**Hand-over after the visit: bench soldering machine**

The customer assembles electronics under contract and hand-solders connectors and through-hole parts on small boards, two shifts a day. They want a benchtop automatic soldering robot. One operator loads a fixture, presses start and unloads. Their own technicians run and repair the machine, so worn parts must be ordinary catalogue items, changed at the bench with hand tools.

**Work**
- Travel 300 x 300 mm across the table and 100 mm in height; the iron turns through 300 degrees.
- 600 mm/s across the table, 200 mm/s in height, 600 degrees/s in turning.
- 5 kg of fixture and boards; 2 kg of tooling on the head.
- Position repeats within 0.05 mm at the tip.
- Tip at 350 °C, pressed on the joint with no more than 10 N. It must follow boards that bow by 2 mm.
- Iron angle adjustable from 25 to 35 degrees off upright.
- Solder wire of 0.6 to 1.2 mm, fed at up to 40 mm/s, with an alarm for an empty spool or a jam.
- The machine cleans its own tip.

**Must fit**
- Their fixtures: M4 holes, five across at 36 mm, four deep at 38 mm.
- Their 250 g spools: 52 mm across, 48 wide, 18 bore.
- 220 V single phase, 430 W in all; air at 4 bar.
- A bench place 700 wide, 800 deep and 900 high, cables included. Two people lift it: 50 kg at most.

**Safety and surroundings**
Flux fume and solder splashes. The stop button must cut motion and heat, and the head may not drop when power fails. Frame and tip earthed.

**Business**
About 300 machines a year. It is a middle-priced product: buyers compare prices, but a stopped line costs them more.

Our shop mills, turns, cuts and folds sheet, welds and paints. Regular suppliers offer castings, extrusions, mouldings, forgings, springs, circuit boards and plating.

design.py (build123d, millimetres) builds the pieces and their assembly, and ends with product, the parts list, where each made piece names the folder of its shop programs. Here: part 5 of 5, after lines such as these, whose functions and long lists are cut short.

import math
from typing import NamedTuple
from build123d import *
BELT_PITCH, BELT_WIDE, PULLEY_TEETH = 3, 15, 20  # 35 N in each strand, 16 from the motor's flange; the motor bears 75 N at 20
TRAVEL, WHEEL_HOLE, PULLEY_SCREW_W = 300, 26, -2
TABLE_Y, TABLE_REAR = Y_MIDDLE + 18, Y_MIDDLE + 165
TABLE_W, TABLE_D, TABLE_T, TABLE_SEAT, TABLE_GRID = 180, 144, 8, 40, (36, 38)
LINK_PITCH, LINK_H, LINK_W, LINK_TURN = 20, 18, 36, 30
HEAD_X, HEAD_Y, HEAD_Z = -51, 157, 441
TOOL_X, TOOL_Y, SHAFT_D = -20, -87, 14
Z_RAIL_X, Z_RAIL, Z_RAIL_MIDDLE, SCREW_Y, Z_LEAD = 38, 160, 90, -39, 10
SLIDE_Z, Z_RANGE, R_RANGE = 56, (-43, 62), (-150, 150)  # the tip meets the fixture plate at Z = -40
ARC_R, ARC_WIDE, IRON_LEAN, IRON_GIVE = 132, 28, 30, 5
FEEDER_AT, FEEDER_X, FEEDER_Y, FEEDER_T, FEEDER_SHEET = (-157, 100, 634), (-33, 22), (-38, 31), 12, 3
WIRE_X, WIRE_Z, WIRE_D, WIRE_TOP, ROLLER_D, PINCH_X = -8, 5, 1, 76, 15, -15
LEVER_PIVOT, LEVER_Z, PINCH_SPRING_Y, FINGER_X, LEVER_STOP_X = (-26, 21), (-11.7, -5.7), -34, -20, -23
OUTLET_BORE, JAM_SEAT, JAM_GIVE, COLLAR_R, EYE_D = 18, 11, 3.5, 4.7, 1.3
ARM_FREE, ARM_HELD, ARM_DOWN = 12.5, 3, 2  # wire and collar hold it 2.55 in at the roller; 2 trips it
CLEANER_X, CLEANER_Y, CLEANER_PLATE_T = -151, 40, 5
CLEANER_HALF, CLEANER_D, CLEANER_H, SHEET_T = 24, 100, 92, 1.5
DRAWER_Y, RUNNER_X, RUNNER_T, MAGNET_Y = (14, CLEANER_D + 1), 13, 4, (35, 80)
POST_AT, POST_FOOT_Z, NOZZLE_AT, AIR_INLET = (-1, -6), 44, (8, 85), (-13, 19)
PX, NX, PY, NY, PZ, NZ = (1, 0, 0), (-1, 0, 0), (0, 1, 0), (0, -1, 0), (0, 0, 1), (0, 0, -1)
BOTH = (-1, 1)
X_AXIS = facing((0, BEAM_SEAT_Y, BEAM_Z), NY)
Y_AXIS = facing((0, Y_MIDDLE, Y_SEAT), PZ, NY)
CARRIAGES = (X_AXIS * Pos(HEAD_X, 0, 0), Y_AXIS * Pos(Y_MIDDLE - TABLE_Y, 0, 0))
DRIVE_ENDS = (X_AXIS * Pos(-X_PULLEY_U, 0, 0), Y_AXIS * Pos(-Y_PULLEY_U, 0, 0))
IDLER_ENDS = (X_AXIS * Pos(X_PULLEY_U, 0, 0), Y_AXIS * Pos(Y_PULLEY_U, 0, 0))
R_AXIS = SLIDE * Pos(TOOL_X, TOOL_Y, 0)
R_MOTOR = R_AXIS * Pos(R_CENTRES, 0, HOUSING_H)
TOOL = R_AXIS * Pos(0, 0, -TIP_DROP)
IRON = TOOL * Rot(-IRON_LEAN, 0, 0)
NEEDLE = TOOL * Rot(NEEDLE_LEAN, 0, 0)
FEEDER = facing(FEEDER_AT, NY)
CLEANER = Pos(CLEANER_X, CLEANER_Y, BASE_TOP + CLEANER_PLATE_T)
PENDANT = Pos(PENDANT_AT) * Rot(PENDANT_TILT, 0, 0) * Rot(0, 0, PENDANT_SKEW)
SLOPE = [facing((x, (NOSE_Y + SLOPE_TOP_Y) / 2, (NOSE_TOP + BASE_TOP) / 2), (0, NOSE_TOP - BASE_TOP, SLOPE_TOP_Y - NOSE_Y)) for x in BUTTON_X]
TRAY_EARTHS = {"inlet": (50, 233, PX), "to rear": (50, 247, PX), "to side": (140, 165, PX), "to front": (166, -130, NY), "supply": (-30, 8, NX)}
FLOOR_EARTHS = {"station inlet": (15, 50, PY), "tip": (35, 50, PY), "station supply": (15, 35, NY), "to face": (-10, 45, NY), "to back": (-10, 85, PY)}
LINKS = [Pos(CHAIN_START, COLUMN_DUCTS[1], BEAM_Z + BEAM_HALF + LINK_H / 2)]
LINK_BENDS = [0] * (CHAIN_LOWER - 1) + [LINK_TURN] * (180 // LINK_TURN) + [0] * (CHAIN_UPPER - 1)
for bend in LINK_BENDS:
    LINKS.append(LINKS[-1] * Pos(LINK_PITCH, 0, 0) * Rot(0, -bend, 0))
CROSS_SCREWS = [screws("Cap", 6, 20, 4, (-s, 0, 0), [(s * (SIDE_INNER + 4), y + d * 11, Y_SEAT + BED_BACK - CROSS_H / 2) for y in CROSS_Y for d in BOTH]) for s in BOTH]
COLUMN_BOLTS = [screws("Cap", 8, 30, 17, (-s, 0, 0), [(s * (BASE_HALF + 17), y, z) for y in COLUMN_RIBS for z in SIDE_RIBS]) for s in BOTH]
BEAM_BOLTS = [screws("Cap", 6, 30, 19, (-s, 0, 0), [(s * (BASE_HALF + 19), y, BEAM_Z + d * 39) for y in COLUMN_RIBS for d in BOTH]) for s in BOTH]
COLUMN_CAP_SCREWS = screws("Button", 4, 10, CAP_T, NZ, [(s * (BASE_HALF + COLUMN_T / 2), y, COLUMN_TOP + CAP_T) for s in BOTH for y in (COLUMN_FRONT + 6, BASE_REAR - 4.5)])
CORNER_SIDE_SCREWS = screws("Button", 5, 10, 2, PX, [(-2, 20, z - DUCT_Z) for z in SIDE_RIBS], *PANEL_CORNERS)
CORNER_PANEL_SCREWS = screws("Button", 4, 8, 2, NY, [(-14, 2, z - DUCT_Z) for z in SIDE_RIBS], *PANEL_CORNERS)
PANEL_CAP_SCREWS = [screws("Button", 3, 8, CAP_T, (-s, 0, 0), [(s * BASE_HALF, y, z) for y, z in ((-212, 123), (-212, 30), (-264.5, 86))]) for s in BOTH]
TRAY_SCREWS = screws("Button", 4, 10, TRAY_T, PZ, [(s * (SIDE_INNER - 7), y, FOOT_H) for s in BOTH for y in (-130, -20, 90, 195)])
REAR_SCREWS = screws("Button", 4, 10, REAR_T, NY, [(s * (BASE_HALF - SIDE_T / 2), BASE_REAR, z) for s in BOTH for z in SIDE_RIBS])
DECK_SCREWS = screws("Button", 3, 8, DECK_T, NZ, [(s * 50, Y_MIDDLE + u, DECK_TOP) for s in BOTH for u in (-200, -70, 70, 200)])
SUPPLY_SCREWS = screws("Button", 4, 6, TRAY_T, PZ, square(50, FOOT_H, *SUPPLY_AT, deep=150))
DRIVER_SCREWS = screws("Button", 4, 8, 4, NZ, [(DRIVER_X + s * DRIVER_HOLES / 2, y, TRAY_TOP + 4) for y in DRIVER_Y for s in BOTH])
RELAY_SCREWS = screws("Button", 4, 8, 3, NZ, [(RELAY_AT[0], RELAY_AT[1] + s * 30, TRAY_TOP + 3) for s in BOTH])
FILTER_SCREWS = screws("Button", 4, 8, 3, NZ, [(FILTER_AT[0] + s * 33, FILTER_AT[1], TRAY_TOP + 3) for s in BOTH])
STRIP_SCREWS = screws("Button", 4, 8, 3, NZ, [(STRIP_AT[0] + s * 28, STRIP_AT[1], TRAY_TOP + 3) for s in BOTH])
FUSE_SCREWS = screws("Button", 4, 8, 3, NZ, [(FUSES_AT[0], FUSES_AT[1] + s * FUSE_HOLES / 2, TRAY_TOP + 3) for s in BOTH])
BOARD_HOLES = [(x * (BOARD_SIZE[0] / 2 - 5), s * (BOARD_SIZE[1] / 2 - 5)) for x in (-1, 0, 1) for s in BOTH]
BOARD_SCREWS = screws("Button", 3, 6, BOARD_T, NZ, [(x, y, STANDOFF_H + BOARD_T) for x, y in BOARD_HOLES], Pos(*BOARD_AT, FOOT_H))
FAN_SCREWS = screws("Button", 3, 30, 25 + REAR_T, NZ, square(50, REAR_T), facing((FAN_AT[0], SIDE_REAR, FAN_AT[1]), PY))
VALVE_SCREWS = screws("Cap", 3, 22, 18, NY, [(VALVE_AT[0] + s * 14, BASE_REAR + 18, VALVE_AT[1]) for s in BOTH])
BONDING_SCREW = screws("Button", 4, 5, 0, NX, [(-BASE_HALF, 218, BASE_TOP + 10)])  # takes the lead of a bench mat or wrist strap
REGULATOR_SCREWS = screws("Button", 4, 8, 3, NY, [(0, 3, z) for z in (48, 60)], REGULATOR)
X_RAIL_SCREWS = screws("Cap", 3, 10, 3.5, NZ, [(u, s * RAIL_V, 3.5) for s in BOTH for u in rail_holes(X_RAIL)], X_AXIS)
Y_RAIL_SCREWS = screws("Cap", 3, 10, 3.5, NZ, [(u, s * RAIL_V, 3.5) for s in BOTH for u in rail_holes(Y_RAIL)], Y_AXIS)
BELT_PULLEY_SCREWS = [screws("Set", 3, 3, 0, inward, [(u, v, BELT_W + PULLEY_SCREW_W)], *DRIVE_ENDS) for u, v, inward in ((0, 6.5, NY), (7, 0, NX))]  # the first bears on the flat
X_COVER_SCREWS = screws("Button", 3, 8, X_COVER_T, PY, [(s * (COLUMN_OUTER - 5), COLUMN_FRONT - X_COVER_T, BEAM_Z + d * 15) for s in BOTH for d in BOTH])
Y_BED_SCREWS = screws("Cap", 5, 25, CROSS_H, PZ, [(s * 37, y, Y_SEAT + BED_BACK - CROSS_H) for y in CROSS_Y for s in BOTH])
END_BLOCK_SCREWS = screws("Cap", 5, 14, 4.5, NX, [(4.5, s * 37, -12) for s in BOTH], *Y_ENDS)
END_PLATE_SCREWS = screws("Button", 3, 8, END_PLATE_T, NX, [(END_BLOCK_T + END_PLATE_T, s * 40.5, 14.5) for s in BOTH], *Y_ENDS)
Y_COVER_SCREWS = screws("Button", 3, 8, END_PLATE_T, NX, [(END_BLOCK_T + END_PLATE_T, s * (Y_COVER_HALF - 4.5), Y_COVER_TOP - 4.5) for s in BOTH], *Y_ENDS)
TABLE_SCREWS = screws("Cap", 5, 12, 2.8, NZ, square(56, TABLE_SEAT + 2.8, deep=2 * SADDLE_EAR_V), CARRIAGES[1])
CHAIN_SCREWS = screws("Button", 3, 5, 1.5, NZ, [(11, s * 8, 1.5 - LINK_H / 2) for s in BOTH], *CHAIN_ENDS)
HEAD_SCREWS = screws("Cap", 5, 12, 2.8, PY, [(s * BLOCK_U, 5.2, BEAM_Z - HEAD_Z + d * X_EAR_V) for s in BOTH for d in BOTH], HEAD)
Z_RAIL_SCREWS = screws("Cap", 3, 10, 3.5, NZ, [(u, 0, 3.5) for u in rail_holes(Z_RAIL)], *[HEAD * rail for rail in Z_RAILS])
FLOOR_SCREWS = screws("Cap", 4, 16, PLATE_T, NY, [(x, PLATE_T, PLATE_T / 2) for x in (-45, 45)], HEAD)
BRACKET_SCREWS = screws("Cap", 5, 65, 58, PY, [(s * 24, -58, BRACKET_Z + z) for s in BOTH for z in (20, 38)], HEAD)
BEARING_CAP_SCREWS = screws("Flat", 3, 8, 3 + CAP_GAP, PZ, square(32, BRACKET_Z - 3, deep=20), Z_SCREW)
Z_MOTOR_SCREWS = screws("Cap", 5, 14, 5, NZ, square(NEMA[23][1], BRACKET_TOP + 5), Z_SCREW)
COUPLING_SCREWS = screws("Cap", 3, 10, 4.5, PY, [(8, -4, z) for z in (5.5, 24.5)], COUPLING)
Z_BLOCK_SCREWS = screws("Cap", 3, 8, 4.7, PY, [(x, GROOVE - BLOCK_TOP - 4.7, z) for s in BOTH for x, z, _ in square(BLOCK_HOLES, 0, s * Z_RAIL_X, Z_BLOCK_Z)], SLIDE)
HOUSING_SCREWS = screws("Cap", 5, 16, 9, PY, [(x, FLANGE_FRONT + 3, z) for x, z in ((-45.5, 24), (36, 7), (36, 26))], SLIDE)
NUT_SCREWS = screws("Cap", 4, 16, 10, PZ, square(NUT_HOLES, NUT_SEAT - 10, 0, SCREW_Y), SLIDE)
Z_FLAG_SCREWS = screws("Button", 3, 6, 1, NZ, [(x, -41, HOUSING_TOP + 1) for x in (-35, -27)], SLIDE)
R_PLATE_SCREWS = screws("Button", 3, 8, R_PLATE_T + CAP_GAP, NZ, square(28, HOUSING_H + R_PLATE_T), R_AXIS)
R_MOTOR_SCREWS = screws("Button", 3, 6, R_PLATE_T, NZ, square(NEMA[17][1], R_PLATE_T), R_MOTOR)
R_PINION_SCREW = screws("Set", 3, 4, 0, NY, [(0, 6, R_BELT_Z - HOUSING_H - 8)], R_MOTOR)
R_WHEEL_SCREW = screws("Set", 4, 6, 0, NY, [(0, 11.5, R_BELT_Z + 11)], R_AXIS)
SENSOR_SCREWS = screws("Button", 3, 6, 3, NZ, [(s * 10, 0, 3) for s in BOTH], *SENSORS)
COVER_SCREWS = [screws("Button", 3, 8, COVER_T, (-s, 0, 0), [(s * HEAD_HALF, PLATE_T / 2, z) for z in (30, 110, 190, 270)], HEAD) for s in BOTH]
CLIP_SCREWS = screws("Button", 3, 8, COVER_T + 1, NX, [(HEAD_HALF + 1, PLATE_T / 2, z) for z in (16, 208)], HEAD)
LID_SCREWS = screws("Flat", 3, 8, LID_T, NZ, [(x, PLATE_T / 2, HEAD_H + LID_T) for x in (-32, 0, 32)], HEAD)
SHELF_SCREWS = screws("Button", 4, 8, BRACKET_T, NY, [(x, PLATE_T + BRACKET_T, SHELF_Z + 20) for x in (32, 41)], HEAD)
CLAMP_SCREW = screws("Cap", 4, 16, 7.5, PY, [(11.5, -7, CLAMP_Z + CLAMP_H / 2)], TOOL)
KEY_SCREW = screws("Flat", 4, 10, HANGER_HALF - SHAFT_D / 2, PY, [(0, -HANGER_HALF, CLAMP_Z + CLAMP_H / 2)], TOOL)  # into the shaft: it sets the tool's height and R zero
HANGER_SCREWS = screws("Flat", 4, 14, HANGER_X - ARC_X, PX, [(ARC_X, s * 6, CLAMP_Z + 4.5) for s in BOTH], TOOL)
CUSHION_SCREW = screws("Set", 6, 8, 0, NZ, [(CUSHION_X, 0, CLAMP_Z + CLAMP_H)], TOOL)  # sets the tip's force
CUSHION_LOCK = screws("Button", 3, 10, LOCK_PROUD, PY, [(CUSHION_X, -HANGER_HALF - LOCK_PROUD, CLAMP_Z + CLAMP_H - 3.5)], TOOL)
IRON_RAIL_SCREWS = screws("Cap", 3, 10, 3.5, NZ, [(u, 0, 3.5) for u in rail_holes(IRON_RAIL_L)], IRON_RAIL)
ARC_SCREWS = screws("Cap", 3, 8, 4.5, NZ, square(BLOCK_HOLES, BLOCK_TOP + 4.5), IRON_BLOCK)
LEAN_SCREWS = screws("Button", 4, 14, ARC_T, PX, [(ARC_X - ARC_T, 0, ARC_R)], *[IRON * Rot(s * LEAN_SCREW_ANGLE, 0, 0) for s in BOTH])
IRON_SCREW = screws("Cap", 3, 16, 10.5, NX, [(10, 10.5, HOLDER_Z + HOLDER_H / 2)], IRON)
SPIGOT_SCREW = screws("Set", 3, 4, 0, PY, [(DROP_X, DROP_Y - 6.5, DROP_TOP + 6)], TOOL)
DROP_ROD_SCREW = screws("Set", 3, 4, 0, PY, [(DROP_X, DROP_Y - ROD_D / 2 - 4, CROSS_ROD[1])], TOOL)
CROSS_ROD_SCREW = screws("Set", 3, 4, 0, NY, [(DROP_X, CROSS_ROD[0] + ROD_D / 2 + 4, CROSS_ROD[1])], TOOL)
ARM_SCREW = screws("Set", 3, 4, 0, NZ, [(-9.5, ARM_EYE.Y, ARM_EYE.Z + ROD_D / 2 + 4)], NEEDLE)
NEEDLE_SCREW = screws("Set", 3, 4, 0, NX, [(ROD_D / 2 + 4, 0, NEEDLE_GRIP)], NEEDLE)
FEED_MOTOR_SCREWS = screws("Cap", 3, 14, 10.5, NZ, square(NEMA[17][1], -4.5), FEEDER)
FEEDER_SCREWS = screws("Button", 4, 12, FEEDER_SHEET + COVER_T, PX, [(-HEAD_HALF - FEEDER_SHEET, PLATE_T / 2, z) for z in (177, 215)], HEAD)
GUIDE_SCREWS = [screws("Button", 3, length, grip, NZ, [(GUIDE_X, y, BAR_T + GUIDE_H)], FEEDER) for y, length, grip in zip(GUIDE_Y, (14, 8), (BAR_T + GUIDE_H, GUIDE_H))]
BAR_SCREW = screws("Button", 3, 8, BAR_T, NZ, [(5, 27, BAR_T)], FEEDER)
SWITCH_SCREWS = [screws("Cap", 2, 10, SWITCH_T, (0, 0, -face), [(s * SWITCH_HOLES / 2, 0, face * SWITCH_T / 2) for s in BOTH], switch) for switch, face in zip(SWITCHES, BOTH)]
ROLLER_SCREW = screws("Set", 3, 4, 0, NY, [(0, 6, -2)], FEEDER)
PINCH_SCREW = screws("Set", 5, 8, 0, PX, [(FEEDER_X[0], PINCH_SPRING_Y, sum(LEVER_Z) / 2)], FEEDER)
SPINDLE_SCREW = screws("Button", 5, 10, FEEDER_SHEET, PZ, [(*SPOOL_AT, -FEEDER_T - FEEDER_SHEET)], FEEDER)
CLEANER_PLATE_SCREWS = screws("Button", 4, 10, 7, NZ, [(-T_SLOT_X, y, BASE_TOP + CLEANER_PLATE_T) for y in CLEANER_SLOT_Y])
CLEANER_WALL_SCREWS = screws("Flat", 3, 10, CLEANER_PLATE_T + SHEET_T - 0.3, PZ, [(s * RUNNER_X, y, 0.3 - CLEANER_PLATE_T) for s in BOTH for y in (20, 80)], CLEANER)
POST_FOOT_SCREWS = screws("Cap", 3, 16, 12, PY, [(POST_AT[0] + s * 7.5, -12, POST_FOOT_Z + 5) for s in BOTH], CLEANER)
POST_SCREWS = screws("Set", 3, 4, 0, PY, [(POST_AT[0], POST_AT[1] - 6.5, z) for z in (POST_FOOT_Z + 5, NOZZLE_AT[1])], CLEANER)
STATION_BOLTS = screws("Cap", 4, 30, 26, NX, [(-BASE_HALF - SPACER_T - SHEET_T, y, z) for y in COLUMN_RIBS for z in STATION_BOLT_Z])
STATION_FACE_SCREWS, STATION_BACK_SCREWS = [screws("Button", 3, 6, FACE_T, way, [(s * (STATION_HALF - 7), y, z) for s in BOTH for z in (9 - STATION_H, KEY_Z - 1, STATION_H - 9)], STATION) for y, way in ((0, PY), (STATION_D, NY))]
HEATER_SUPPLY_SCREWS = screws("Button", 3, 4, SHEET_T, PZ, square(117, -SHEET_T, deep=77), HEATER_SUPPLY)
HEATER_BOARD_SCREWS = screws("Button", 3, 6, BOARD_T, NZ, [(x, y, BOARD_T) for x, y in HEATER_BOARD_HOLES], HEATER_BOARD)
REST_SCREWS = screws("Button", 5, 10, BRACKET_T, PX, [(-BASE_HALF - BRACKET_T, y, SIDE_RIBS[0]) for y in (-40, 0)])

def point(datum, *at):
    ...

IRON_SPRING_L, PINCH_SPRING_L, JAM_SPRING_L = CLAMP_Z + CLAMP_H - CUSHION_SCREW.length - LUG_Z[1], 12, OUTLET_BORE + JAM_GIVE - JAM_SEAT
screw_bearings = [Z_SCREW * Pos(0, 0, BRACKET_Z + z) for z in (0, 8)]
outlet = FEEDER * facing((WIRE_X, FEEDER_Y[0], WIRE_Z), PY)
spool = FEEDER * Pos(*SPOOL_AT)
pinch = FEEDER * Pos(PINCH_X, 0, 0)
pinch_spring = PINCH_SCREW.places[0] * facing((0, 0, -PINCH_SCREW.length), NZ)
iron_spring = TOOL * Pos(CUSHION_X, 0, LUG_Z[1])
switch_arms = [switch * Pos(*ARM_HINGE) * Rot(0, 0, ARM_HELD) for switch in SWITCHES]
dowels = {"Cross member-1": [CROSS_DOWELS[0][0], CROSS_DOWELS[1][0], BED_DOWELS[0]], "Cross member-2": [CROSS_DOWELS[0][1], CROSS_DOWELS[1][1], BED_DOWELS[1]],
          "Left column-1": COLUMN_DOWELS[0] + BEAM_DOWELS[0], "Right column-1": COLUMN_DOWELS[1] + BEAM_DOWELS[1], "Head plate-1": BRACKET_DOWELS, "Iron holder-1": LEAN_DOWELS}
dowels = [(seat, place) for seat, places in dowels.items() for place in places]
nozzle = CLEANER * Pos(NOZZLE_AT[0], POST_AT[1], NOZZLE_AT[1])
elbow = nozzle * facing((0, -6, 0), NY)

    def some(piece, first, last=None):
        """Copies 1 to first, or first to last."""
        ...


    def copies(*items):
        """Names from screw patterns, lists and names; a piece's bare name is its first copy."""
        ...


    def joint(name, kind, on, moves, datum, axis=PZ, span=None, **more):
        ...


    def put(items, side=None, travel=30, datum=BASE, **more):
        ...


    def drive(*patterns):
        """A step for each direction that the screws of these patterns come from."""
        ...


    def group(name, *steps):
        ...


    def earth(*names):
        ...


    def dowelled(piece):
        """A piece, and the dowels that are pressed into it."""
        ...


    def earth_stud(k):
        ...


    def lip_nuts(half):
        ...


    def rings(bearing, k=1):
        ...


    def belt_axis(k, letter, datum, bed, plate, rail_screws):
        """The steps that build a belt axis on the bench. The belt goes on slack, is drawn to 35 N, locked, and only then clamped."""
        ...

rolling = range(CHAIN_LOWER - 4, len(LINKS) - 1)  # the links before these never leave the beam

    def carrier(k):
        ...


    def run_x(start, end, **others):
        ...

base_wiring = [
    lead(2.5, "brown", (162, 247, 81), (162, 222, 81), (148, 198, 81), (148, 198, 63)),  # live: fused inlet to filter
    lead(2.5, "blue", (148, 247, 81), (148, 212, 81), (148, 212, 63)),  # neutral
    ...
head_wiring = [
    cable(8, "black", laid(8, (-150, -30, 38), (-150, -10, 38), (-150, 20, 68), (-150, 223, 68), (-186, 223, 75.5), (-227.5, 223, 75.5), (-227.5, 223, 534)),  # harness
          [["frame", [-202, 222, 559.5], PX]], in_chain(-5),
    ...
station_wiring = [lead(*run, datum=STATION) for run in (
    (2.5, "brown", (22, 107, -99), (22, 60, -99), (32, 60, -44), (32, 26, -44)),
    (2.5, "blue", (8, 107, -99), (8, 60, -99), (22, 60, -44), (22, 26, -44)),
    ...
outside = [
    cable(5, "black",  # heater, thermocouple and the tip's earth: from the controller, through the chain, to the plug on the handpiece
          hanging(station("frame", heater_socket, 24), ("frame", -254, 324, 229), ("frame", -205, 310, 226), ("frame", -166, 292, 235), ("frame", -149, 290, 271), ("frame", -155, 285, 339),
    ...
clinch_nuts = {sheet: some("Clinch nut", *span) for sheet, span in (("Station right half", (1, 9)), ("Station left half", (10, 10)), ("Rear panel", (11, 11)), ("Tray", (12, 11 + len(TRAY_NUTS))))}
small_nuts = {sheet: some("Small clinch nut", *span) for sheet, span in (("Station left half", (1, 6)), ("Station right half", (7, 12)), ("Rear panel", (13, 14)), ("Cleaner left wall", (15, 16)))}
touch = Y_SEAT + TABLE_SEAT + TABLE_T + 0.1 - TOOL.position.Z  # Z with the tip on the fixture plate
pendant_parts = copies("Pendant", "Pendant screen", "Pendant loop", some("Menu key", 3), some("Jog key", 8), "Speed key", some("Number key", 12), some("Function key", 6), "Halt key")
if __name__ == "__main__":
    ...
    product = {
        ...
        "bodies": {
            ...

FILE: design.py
            "iron": copies("Arc plate", "Guide block-11", "Iron holder", some("Dowel", 17, 18), "Handpiece", "Iron plug", "Tip", "Tip sleeve", "Drop rod", "Rod clamp", "Cross rod", "Needle arm", "Needle holder", "Needle",
                           "Needle fitting", ARC_SCREWS, LEAN_SCREWS, IRON_SCREW, SPIGOT_SCREW, DROP_ROD_SCREW, CROSS_ROD_SCREW, ARM_SCREW, NEEDLE_SCREW),
            **{f"{letter} rotor": copies(f"Rotor 57-{k + 1}", f"Drive pulley-{k + 1}", *[p.part(k) for p in BELT_PULLEY_SCREWS]) for k, letter in enumerate("XY")},
            **{f"{letter} idler": copies(f"Idler-{k + 1}", some("Idler bearing outer", 2 * k + 1, 2 * k + 2)) for k, letter in enumerate("XY")},
            "Z screw": copies("Ball screw", "Brake rotor", "Coupling", "Bearing locknut", some("Thrust bearing inner", 2), COUPLING_SCREWS),
            "R rotor": copies("Rotor 42", "R motor pulley", R_PINION_SCREW),
            "feed roller": copies("Rotor 42-2", "Feed roller", ROLLER_SCREW),
            "pinch lever": copies("Pinch lever", "Pinch stud", "Pinch roller inner", "Roller clip"),
            "pinch roller": copies("Pinch roller outer"),
            "outlet": copies("Outlet guide", "Outlet fitting", "Release collar-3"),
            "wire": copies("Solder wire"),
            "wire-out arm": copies("Switch arm-1"),
            "jam arm": copies("Switch arm-2"),
            "spool": copies("Spool", "Solder coil"),
            "drawer": copies("Waste drawer"),
            **{f"link {k}": [f"Chain link-{k}"] for k in rolling},
        },
        "joins": [
            *[[f"Standoff-{k}", "Tray-1" if k <= len(BOARD_HOLES) else "Station right half-1", "press"] for k in range(1, 11)],
            *[[nut, f"{sheet}-1", "press"] for sheet, nuts in (*clinch_nuts.items(), *small_nuts.items()) for nut in nuts],
            *[[foot, "Station right half-1", "glue"] for foot in some("Station foot", 4)],
            *[[f"Idler bearing {ring}-{k + 1}", f"{seat}-{k // 2 + 1}", "press"] for k in range(4) for ring, seat in (("inner", "Idler pin"), ("outer", "Idler"))],
            *[[f"{first}-{k}", second.format(k), how] for k in (1, 2) for first, second, how in (
                ("Idler pin", "Tensioner-{}", "press"), ("Grommet", "Column cap-{}", "snap"), ("Rocker switch", "Front panel-1", "snap"), ("Head dowel", "X carriage-1", "press"),
                ("Rubber pad", "Cleaner plate-1", "glue"), ("Z buffer", "Z bracket-1", "glue"))],
            *[[pad, "Head floor-1", "glue"] for pad in some("Rubber pad", 3, 4)],
            *[[f"Dowel-{k + 1}", seat, "press"] for k, (seat, _) in enumerate(dowels)],
            *[[magnet, "Cleaner plate-1", "glue"] for magnet in some("Drawer magnet", 2)],
            ["Wire eye-1", "Sensor bar-1", "glue"], ["Wire pin-1", "Sensor bar-1", "glue"], ["Eyelet-1", "Wire eye-1", "glue"], ["Earth stud-1", "Station face-1", "weld"], ["Earth stud-2", "Station back-1", "weld"],
            # Pins are m6 in H7 holes with retaining compound, and are drawn at their nominal size
            *[[*copies(first, second), "press"] for first, second in (
                ("Shaft cross pin", "Tool shaft"), ("R stop pin", "R housing"), ("Needle", "Needle holder"), ("Lever pin", "Feeder block"),
                ("Pinch stud", "Pinch lever"), ("Pinch roller inner", "Pinch stud"))],
            *[[*copies(first, second), "snap"] for first, second in (
                ("Mains inlet", "Rear panel"), ("Small grommet", "Rear panel"), ("Station inlet", "Station back"), ("Station switch", "Station face"), ("Display", "Station face"),
                ("Roller clip", "Pinch stud"), ("Harness grommet", "Left side"), ("Sensor grommet", "Left side"), ("Motor grommet", "Left column"), ("Release collar-1", "Air elbow"), ("Release collar-2", "Air union"), ("Release collar-3", "Outlet fitting"))],
            ["Coupling-1", "Ball screw-1", "clamp"], ["Coupling-1", "Brake rotor-1", "clamp"], ["Shaft clamp-1", "Tool shaft-1", "clamp"], ["Iron holder-1", "Handpiece-1", "clamp"],
            ["Pendant-1", "Pendant rest-1", "rests"],
        ],
        "joints": [  # the iron's lean (18 to 37 degrees), needle, nozzle and belt tension are set by hand and locked by their screws; they stand as set
            joint("Y", "slide", "frame", "table", CARRIAGES[1], NX, (TABLE_REAR - TRAVEL - TABLE_Y, TABLE_REAR - TABLE_Y)),
            joint("X", "slide", "frame", "head", CARRIAGES[0], PX, (-TRAVEL / 2 - HEAD_X, TRAVEL / 2 - HEAD_X), after={"Z": 25}),  # the tip is lifted over the cleaner's wall first
            joint("Z", "slide", "head", "slide", R_AXIS, PZ, Z_RANGE),
            joint("R", "hinge", "slide", "shaft", R_AXIS, PZ, R_RANGE),
            joint("feed", "hinge", "head", "feed roller", FEEDER),
            *[joint(f"{letter} {what}", "hinge", "frame", f"{letter} {what}", ends[k]) for k, letter in enumerate("XY") for what, ends in (("rotor", DRIVE_ENDS), ("idler", IDLER_ENDS))],
            joint("Z screw", "hinge", "head", "Z screw", screw_bearings[0]),
            joint("R rotor", "hinge", "slide", "R rotor", R_MOTOR),
            joint("iron give", "slide", "shaft", "iron", iron_spring, PZ, (0, IRON_GIVE)),
            joint("pinch lever", "hinge", "head", "pinch lever", FEEDER * Pos(*LEVER_PIVOT, LEVER_Z[1]), NZ, (0, 3)),
            joint("pinch roller", "hinge", "pinch lever", "pinch roller", pinch * Pos(0, 0, WIRE_Z)),
            joint("jam", "slide", "head", "outlet", outlet, NZ, (0, JAM_GIVE)),
            joint("wire", "slide", "head", "wire", outlet, NZ, (0, WIRE_TOP - FEEDER_Y[0]), comes_out=True),
            *[joint(name, "hinge", "head", name, arm, PZ, (ARM_DOWN - ARM_HELD, ARM_FREE - ARM_HELD)) for name, arm in zip(("wire-out arm", "jam arm"), switch_arms)],
            joint("spool", "hinge", "head", "spool", spool, holds_by=["Spool washer-1", "Spool-1"]),
            joint("drawer", "slide", "frame", "drawer", CLEANER, PY, (0, CLEANER_D - DRAWER_Y[0]), comes_out=True),
            *[joint(f"link {k}", "hinge", carrier(k - 1), carrier(k), LINKS[k], NY, (-LINK_BENDS[k - 1], LINK_TURN + 6 - LINK_BENDS[k - 1]), limp=True) for k in rolling],
        ],
        "loops": [{"between": [carrier(rolling[-1]), "head"], "at": point(LINKS[-1]), "axis": PY}],
        "couples": [
            *[{"follows": f"{letter} rotor", "drive": letter, "ratio": -360 / (PULLEY_TEETH * BELT_PITCH) * sign, "between": [f"Drive pulley-{k}", f"Belt jaw-{k}"], "belt": f"{letter} belt-1"} for letter, k, sign in (("X", 1, 1), ("Y", 2, -1))],
            *[{"follows": f"{letter} idler", "drive": f"{letter} rotor", "between": [f"Idler-{k + 1}", f"Drive pulley-{k + 1}"], "belt": f"{letter} belt-1"} for k, letter in enumerate("XY")],
            {"follows": "Z screw", "drive": "Z", "ratio": -360 / Z_LEAD, "between": ["Ball screw-1", "Ball nut-1"], "unit": True},
            {"follows": "R rotor", "drive": "R", "between": ["R motor pulley-1", "R shaft pulley-1"], "belt": "R belt-1"},
            {"follows": "wire", "drive": "feed", "between": ["Solder wire-1", "Feed roller-1"], "friction": True},
            {"follows": "pinch roller", "drive": "wire", "between": ["Pinch roller outer-1", "Solder wire-1"], "friction": True},
        ],
        "stops": [
            {"joint": "Z", "at": Z_RANGE[0], "between": ["Z slide-1", "Rubber pad-3"]},
            {"joint": "Z", "at": Z_RANGE[1], "between": ["Z slide-1", "Z buffer-1"]},
            {"joint": "iron give", "at": 0, "between": ["Arc plate-1", "Hanger-1"]},
            {"joint": "iron give", "at": IRON_GIVE, "between": ["Arc plate-1", "Hanger-1"]},
            {"joint": "pinch lever", "at": 0, "between": ["Pinch roller outer-1", "Solder wire-1"]},
            {"joint": "pinch lever", "at": 3, "between": ["Pinch lever-1", "Feeder block-1"]},
            {"joint": "drawer", "at": 0, "between": ["Waste drawer-1", "Cleaner right wall-1"]},
            {"joint": "jam", "at": 0, "between": ["Outlet fitting-1", "Feeder block-1"]},
            {"joint": "jam", "at": JAM_GIVE, "between": ["Outlet guide-1", "Feeder block-1"]},
        ],
        "followers": [{"joint": "wire-out arm", "between": ["Switch arm-1", "Solder wire-1"], "toward": 1}, {"joint": "jam arm", "between": ["Switch arm-2", "Outlet guide-1"], "toward": 1}],
        "springs": [
            {"copy": "Iron spring-1", "from": ["shaft", point(iron_spring, 0, 0, IRON_SPRING_L)], "to": ["iron", point(iron_spring)]},
            {"copy": "Pinch spring-1", "from": ["head", point(pinch_spring)], "to": ["pinch lever", point(pinch_spring, 0, 0, PINCH_SPRING_L)]},
            {"copy": "Jam spring-1", "from": ["head", point(outlet, 0, 0, JAM_SEAT)], "to": ["outlet", point(outlet, 0, 0, JAM_SEAT + JAM_SPRING_L)]},
        ],
        "drives": [  # peak: from the holding torque; rated: what is left at full speed, half of it, and a fifth at the 1200 rpm of Z
            {"joint": "X", "by": ["Motor 57-1", "Rotor 57-1"], "rated": 62, "peak": 120, "speed": 600},
            {"joint": "Y", "by": ["Motor 57-2", "Rotor 57-2"], "rated": 62, "peak": 120, "speed": 600},
            {"joint": "Z", "by": ["Brake motor-1", "Brake rotor-1"], "rated": 140, "peak": 670, "speed": 200, "brake": True},
            {"joint": "R", "by": ["Motor 42-1", "Rotor 42-1"], "rated": 0.8, "peak": 1.6, "speed": 600},
            {"joint": "feed", "by": ["Motor 42-2", "Rotor 42-2"], "rated": 0.21, "peak": 0.42, "speed": 380},
        ],
        "tools": [{"on": "Tip-1", "at": point(TOOL), "payload_kg": 2}, {"on": "Fixture plate-1", "at": point(CARRIAGES[1], 0, 0, TABLE_SEAT + TABLE_T), "payload_kg": 5}],
        "carries": [{"on": ["Fixture plate-1"], "newtons": 50}],
        # Rails
        #   220 V, 2 A (4.1 A on 110 V): inlet with a T5 A fuse, filter, red rocker (two poles), 350 W supply; earth on its own screw of the tray, and from four more to supply, frame, front and rear panel.
        #   24 V, 14.6 A:  that supply, by 2 x 1.5 mm2 to the fuse block: 3 A to the motion board (2 A on it) and, after the drive relay, 4 A to each of five drivers (7 A in all), by 2 x 0.5 mm2.
        #   5 V, 0.5 A and 3.3 V, 0.2 A: regulators on the motion board, for the drivers' inputs and the logic.
        #   220 V, 1.5 A (2.9 A on 110 V): the temperature controller's own inlet with a T4 A fuse, rocker, 150 W supply; earth on its own screw of the floor, and from four more to tip, supply and left half, face and back.
        #   24 V, 6.5 A:   that supply; to the heater board, whose MOSFET switches the heater, on for 80 % of the time at most. Plugs there: supply 7.62 mm pitch, heater 5.08 mm.
        # Loads and inputs
        #   X and Y motors (2.8 A): drivers 5 and 4, by 4 x 0.5 mm2 cables; that of X runs in the left column's rear duct.
        #   Z motor (2.8 A), R and feed motors (1.7 A): drivers 3, 2 and 1, by harness terminal, harness, chain and head connector. The feeder has a plug of its own on the head.
        #   Z brake (0.3 A; it holds 310 N against 40 N of slide and payload): output of the motion board, socket "head", by the harness. There are no encoders.
        #   X and Y home sensors: inputs of the motion board, by their own leads. Z and R home sensors, wire-out and jam switches: socket "head", by the harness.
        #   Stop button: one contact feeds the drive relay's coil, the brake and the heater's enable line, and so cuts all three; the other tells the board.
        #   Four buttons, start button with its lamp, feed rocker, pendant (RS422, a TVS array on each pair), fan and air valve: a socket each on the motion board.
        #   Heater (6.25 A) and thermocouple: heater board, by the GX16 connector (two pins for each heater lead) and the iron's cable. Its seventh pin earths the tip. Display and keys: heater board.
        #   Temperature ready (open when cold, off or in alarm; it holds the program) and heater enable: sockets "station" and "robot", by an optocoupler, a relay and the GX12 cable between the two cases.
        "cables": base_wiring + head_wiring + station_wiring + outside,
        # Screws and nuts on what moves or shakes, the shaft nut and the fan's nuts among them, get medium threadlocker.
        # Service: head cover and X cover come off by themselves. With the Y cover off, each deck lifts out of its groove and over the rear panel, which stays wired.
        "order": [
            put("Left side"), put(["Harness grommet", "Sensor grommet"], PX), *[group(f"cross member {k}", *dowelled(f"Cross member-{k}")) for k in (1, 2)], put("@cross member 1", PX), put("@cross member 2", PX), *drive(CROSS_SCREWS[0]),
            put("Right side", PX), *drive(CROSS_SCREWS[1]), *earth("side"),
            *belt_axis(1, "Y", Y_AXIS, "Y bed", "Y saddle", Y_RAIL_SCREWS),
            put("@Y axis", PZ, 110), *drive(Y_BED_SCREWS),
            group("Y front stop", put("Y end block"), put(some("Buffer", 5, 6), PY, 10)),
            group("Y rear stop", put("Y end block-2"), put(some("Buffer", 7, 8), NY, 10), put("Home sensor-2", NY, 10), *drive(SENSOR_SCREWS.part(1, 4))),
            put("@Y front stop", NY), put("@Y rear stop", PY), *drive(END_BLOCK_SCREWS),
            put(some("Corner bracket", 2), NY, 40), *drive(CORNER_SIDE_SCREWS),
            group("panel", put("Front panel"), *[put([f"Button-{k}", f"Button cap-{k}"], PZ, 40, SLOPE[0]) for k in range(1, 5)], put(["Button-5", "Start lens"], PZ, 40, SLOPE[0]),
                  put(["Stop button", "Stop mushroom"], PZ, 45, SLOPE[0]), put([*some("Button nut", 5), "Stop nut"], NZ, 100, SLOPE[0]), *earth("front"),
                  put(["Rocker switch", "Feed rocker"], NY, 45), put(["Rocker switch-2", "Power rocker"], NY, 45), put("Pendant socket", NY), put(some("Jack post", 2), NY, 15),
                  put("Panel cap", NX), put("Panel cap-2", PX), *drive(*PANEL_CAP_SCREWS)),
            put("@panel", NY), *drive(CORNER_PANEL_SCREWS),
            group("electrics", put("Tray"), put([*some("Standoff", 6), *clinch_nuts["Tray"]], NZ, 12),
                  put(["Power supply", *some("Stepper driver", 5), "Drive relay", "Mains filter", "Harness terminal", "Fuse block", "Motion board"], PZ),
                  *drive(SUPPLY_SCREWS, DRIVER_SCREWS, RELAY_SCREWS, FILTER_SCREWS, STRIP_SCREWS, FUSE_SCREWS, BOARD_SCREWS), *earth(*TRAY_EARTHS)),
            put("@electrics", NZ, 90), *drive(TRAY_SCREWS), put(some("Foot", 4), NZ, 20),
            put(some("Slot nut", 2), PY, 200),
            group("back", put("Rear panel"), put(clinch_nuts["Rear panel"] + small_nuts["Rear panel"], NY, 10), *earth("rear"), put(["Mains inlet", "Air valve", "Small grommet", "Signal connector"], PY, 35), put("Fan", NY),
                  *drive(FAN_SCREWS, VALVE_SCREWS), put([*some("Fan nut", 4), "Signal nut"], NY, 15)),
            put("@back", PY, 40), *drive(REAR_SCREWS),
            *belt_axis(0, "X", X_AXIS, "X beam", "X carriage", X_RAIL_SCREWS),
            group("left column", *dowelled("Left column"), put([*some("Buffer", 2), "Home sensor", "Motor grommet"], PX, 12), *drive(SENSOR_SCREWS.part(0, 4)), put("Air regulator", PY), *drive(REGULATOR_SCREWS, BONDING_SCREW)),
            group("right column", *dowelled("Right column"), put(some("Buffer", 3, 4), NX, 12)),

            put("@left column", NX), *drive(COLUMN_BOLTS[0]), put("@X axis", PX), *drive(BEAM_BOLTS[0]), put("@right column", PX), *drive(COLUMN_BOLTS[1], BEAM_BOLTS[1]),
            put(some("Column cap", 2), PZ, 10), *drive(COLUMN_CAP_SCREWS), put(some("Grommet", 2), PZ, 10), put("X cover", NY), *drive(X_COVER_SCREWS), put(some("Head dowel", 2), NY, 15),
            group("head plate", *dowelled("Head plate"), put(some("Z rail", 2), NY), *drive(Z_RAIL_SCREWS), put(["Chain shelf", "Head connector", "Signal connector-3"], PY), *drive(SHELF_SCREWS),
                  put(["Connector nut-2", "Signal nut-3"], NY, 10)),
            put("@head plate", NY), *drive(HEAD_SCREWS), put(some("Guide block", 9, 10), PZ, 125), put("Z slide", NY), *drive(Z_BLOCK_SCREWS),
            group("shaft", put("Tool shaft"), put("Shaft cross pin", PY, 15)),
            group("R plate", put("R motor plate"), put("Home sensor-4", PX, 15), *drive(SENSOR_SCREWS.part(3, 4))),
            group("Z drive", put("R housing"), put("R stop pin", NZ, 15), put(rings("Shaft bearing"), PZ, 40), put(["Bearing spacer", "Inner spacer"], PZ), put(rings("Shaft bearing", 2), PZ, 15),
                  put("@R plate", PZ), *drive(R_PLATE_SCREWS), put("Pulley spacer", PZ, 55), put("R shaft pulley", NY, 60), put("@shaft", NZ, 90), put("R flag", PZ, 15), put("Shaft nut", PZ, 15), *drive(R_WHEEL_SCREW),
                  put("Z flag", PZ), *drive(Z_FLAG_SCREWS), put(["Ball screw", "Ball nut"], NZ, 150),
                  put("Bearing cap", PZ, 55), put(rings("Thrust bearing"), PZ, 50), put(rings("Thrust bearing", 2), PZ, 45), put("Z bracket", PZ, 50), *drive(BEARING_CAP_SCREWS), put("Bearing locknut", PZ, 60),
                  put("Coupling", PZ, 45), put(["Brake motor", "Brake rotor"], PZ), *drive(Z_MOTOR_SCREWS, COUPLING_SCREWS), put("Home sensor-3", NX), *drive(SENSOR_SCREWS.part(2, 4)), put(some("Z buffer", 2), NZ, 10)),
            put("@Z drive", NY, 40), *drive(BRACKET_SCREWS, HOUSING_SCREWS, NUT_SCREWS),  # the nut is tightened last, so that it takes up what rails and bracket are out of line
            put(["Motor 42", "Rotor 42"], NZ, 60), *drive(R_MOTOR_SCREWS), put("R motor pulley", PZ), *drive(R_PINION_SCREW), put("R belt", in_place="wound"),  # the endless belt is looped on
            group("head floor", put("Head floor"), put(some("Rubber pad", 3, 4), PZ, 10)), put("@head floor", NZ, 120), *drive(FLOOR_SCREWS),
            *[put(link, in_place="opened") for link in ("Chain end", *some("Chain link", len(LINKS) - 2), "Chain end-2")], *drive(CHAIN_SCREWS),  # the chain comes as one length of snapped links
            # Every lead of the base is plugged in now, from above; then the base is shut.
            *[put(f"Deck-{k + 1}", path=[[-1.4 * s, 0, 0], [0, 0, 5.5], [0, 480, 0]]) for k, s in enumerate(BOTH)], put(DECK_SCREWS, path=[[0, 0, 45], [0, 480, 0]]),
            put("Y end plate", NY, 10), put("Y cover", PY, 480), put("Y end plate-2", PY, 10), *drive(END_PLATE_SCREWS, Y_COVER_SCREWS), put("Fixture plate", PZ), *drive(TABLE_SCREWS),
            put("Head cover", NY, 135), *drive(*COVER_SCREWS), put(some("Cable clip", 2), PX, 10), *drive(CLIP_SCREWS), put("Head lid", PZ, 10), *drive(LID_SCREWS),
            group("pinch lever", put("Pinch lever"), put("Pinch stud", NY, 10), put(rings("Pinch roller"), NY, 10), put("Roller clip", NX, 12)),
            group("feed motor", put(["Motor 42-2", "Rotor 42-2"]), put("Feed roller", NY, 20), *drive(ROLLER_SCREW)),
            group("feeder", put("Feeder block"), put("Lever pin", PY, 15), put("Jam spring", PZ, 15), put("Outlet guide", PZ, 40), put("Outlet fitting", NZ, 10), put("Release collar-3", NZ, 10),
                  put("@pinch lever", PY, 25), put("Pinch spring", NX, 25), *drive(PINCH_SCREW), put("Feeder bracket", PY, 10), put("@feed motor", PY), *drive(FEED_MOTOR_SCREWS), put("Sensor bar", NY, 10), *drive(BAR_SCREW),
                  put([*some("Wire guide", 2), "Wire eye", "Wire pin", "Spool spindle"], NY, 15), put("Eyelet", PZ, 12),
                  *[put([f"Wire switch-{k}", f"Switch arm-{k}"], NY, 15) for k in (1, 2)], *drive(*GUIDE_SCREWS, *SWITCH_SCREWS, SPINDLE_SCREW)),
            put("@feeder", NX), *drive(FEEDER_SCREWS), put(["Spool", "Solder coil"], NY, 80), put("Spool washer", NY), put("Spool spring", NY), put("Spool nut", NY), put("Solder wire", in_place="threaded"),
            group("iron", *dowelled("Iron holder"), put("Handpiece", PZ, 90, IRON), *drive(IRON_SCREW), put("Tip", NZ, 40, IRON), put("Tip sleeve", NZ, 60, IRON)),
            group("needle", put("Needle holder"), put("Needle", NZ, 10, NEEDLE), put("Needle fitting", PZ, 10, NEEDLE), put("Needle arm", NZ, 60, NEEDLE), *drive(NEEDLE_SCREW)),
            group("tool", put("Shaft clamp"), put("Hanger", NX), *drive(HANGER_SCREWS), put("Iron rail", NX), *drive(IRON_RAIL_SCREWS), put("Guide block-11", NZ, 55), put("Arc plate", NX), *drive(ARC_SCREWS),
                  put("Iron spring", PZ), *drive(CUSHION_SCREW, CUSHION_LOCK), put("@iron", PX), *drive(LEAN_SCREWS), put("Drop rod", NZ, 16), *drive(SPIGOT_SCREW),
                  put("Rod clamp", NZ, 20), *drive(DROP_ROD_SCREW), put("Cross rod", NX, 60), *drive(CROSS_ROD_SCREW), put("@needle", PX, 45), *drive(ARM_SCREW)),
            put("@tool", NZ, 30), *drive(KEY_SCREW, CLAMP_SCREW), put("Iron plug", PZ, 15, IRON),
            group("cleaner", put("Cleaner plate"), put(some("Rubber pad", 2), NZ, 10), put(some("Drawer magnet", 2), PZ, 10), put("Cleaner left wall", PZ), put("Air union", NY, 20), put("Release collar-2", NY, 10), put(["Union nut", *small_nuts["Cleaner left wall"]], PY, 15),
                  put("Cleaner right wall", PX, 50), put(some("Drawer runner", 2), PY, 95), *drive(CLEANER_WALL_SCREWS), put("Post foot", NY), *drive(POST_FOOT_SCREWS), put("Nozzle post", PZ, 20), put("Nozzle block", PZ, 20), *drive(POST_SCREWS),
                  put("Air nozzle", PY, 10), put("Air elbow", NY, 10), put("Release collar", NZ, 10)),
            put("@cleaner", PZ, 15), *drive(CLEANER_PLATE_SCREWS), put("Waste drawer", PY, 100),
            group("station face", put("Station face"), *earth_stud(1), put(["Display", *some("Station key", 3)], NY), put(some("Key nut", 3), PY, 20), put(["Station switch", "Station rocker"], NY, 35)),
            group("station back", put("Station back"), *earth_stud(2), put(["Station inlet", "Heater connector", "Signal connector-2"], PY, 35), put(["Connector nut", "Signal nut-2"], NY, 15)),
            group("station left", put("Station left half"), *lip_nuts("Station left half"), put(clinch_nuts["Station left half"], PX, 10), *earth("left half"), put("Heater supply", PX), *drive(HEATER_SUPPLY_SCREWS)),
            group("station", put("Station right half"), *lip_nuts("Station right half"), put(some("Clinch nut", 4), NX, 10), put(some("Clinch nut", 5, 9), PZ, 10), put(some("Standoff", 7, 10), PX, 12), put("Heater board", NX),
                  *drive(HEATER_BOARD_SCREWS), *earth(*FLOOR_EARTHS),
                  put("@station back", PY, 35), *drive(STATION_BACK_SCREWS.part(1)), put("@station left", NX, 110), *drive(STATION_BACK_SCREWS.part(0)), put("@station face", NY, 35), *drive(STATION_FACE_SCREWS),
                  put(some("Station foot", 4), NZ, 10)),
            put("Station spacer", NX, 10), put("@station", NX), *drive(STATION_BOLTS),
            put("Pendant rest", NX), *drive(REST_SCREWS), put(pendant_parts, PZ, 40, PENDANT), put("Pendant plug", NY, 15), put("Pendant plug-2", NY, 10, PENDANT),
        ],
        "show": [
            {"move": {"Z": 10, "Y": 60}, "seconds": 0.6},
            {"move": {"Z": touch}, "seconds": 0.4},
            {"move": {"Z": touch - 2.5, "iron give": 2.5}, "seconds": 0.15},
            {"move": {"feed": 50}, "seconds": 0.4},
            {"move": {"Z": 25, "iron give": 0, "feed": 35}, "seconds": 0.3},
            *run_x(0, 80, Y=(60, -35), R=(0, -90)),
            {"move": {"Z": touch}, "seconds": 0.3},
            {"move": {"Y": 80, "feed": 120}, "seconds": 1.1, "steady": True},
            {"move": {"Z": 55, "feed": 105}, "seconds": 0.5},
            *run_x(80, CLEANER_X + NOZZLE_AT[0] - HEAD_X - TOOL_X, Y=(80, -140), R=(-90, 0)),
            {"move": {"Z": 10}, "seconds": 0.4},
            {"move": {"Z": 55}, "seconds": 0.4},
        ],
        "spec": {"size": [560, 580, 800], "grams": 45000,
                 "volts": 220, "watts": 430, "hot": {"Tip-1": 350, "Handpiece-1": 70},  # 70 is the handpiece's grip; its nose is nearly as hot as the tip
                 "flows": [{"of": "air", "bar": 4, "in": point(elbow, 0, -8, 9), "out": point(nozzle, 0, 15, 0), "bore": 1.5}]},
    }
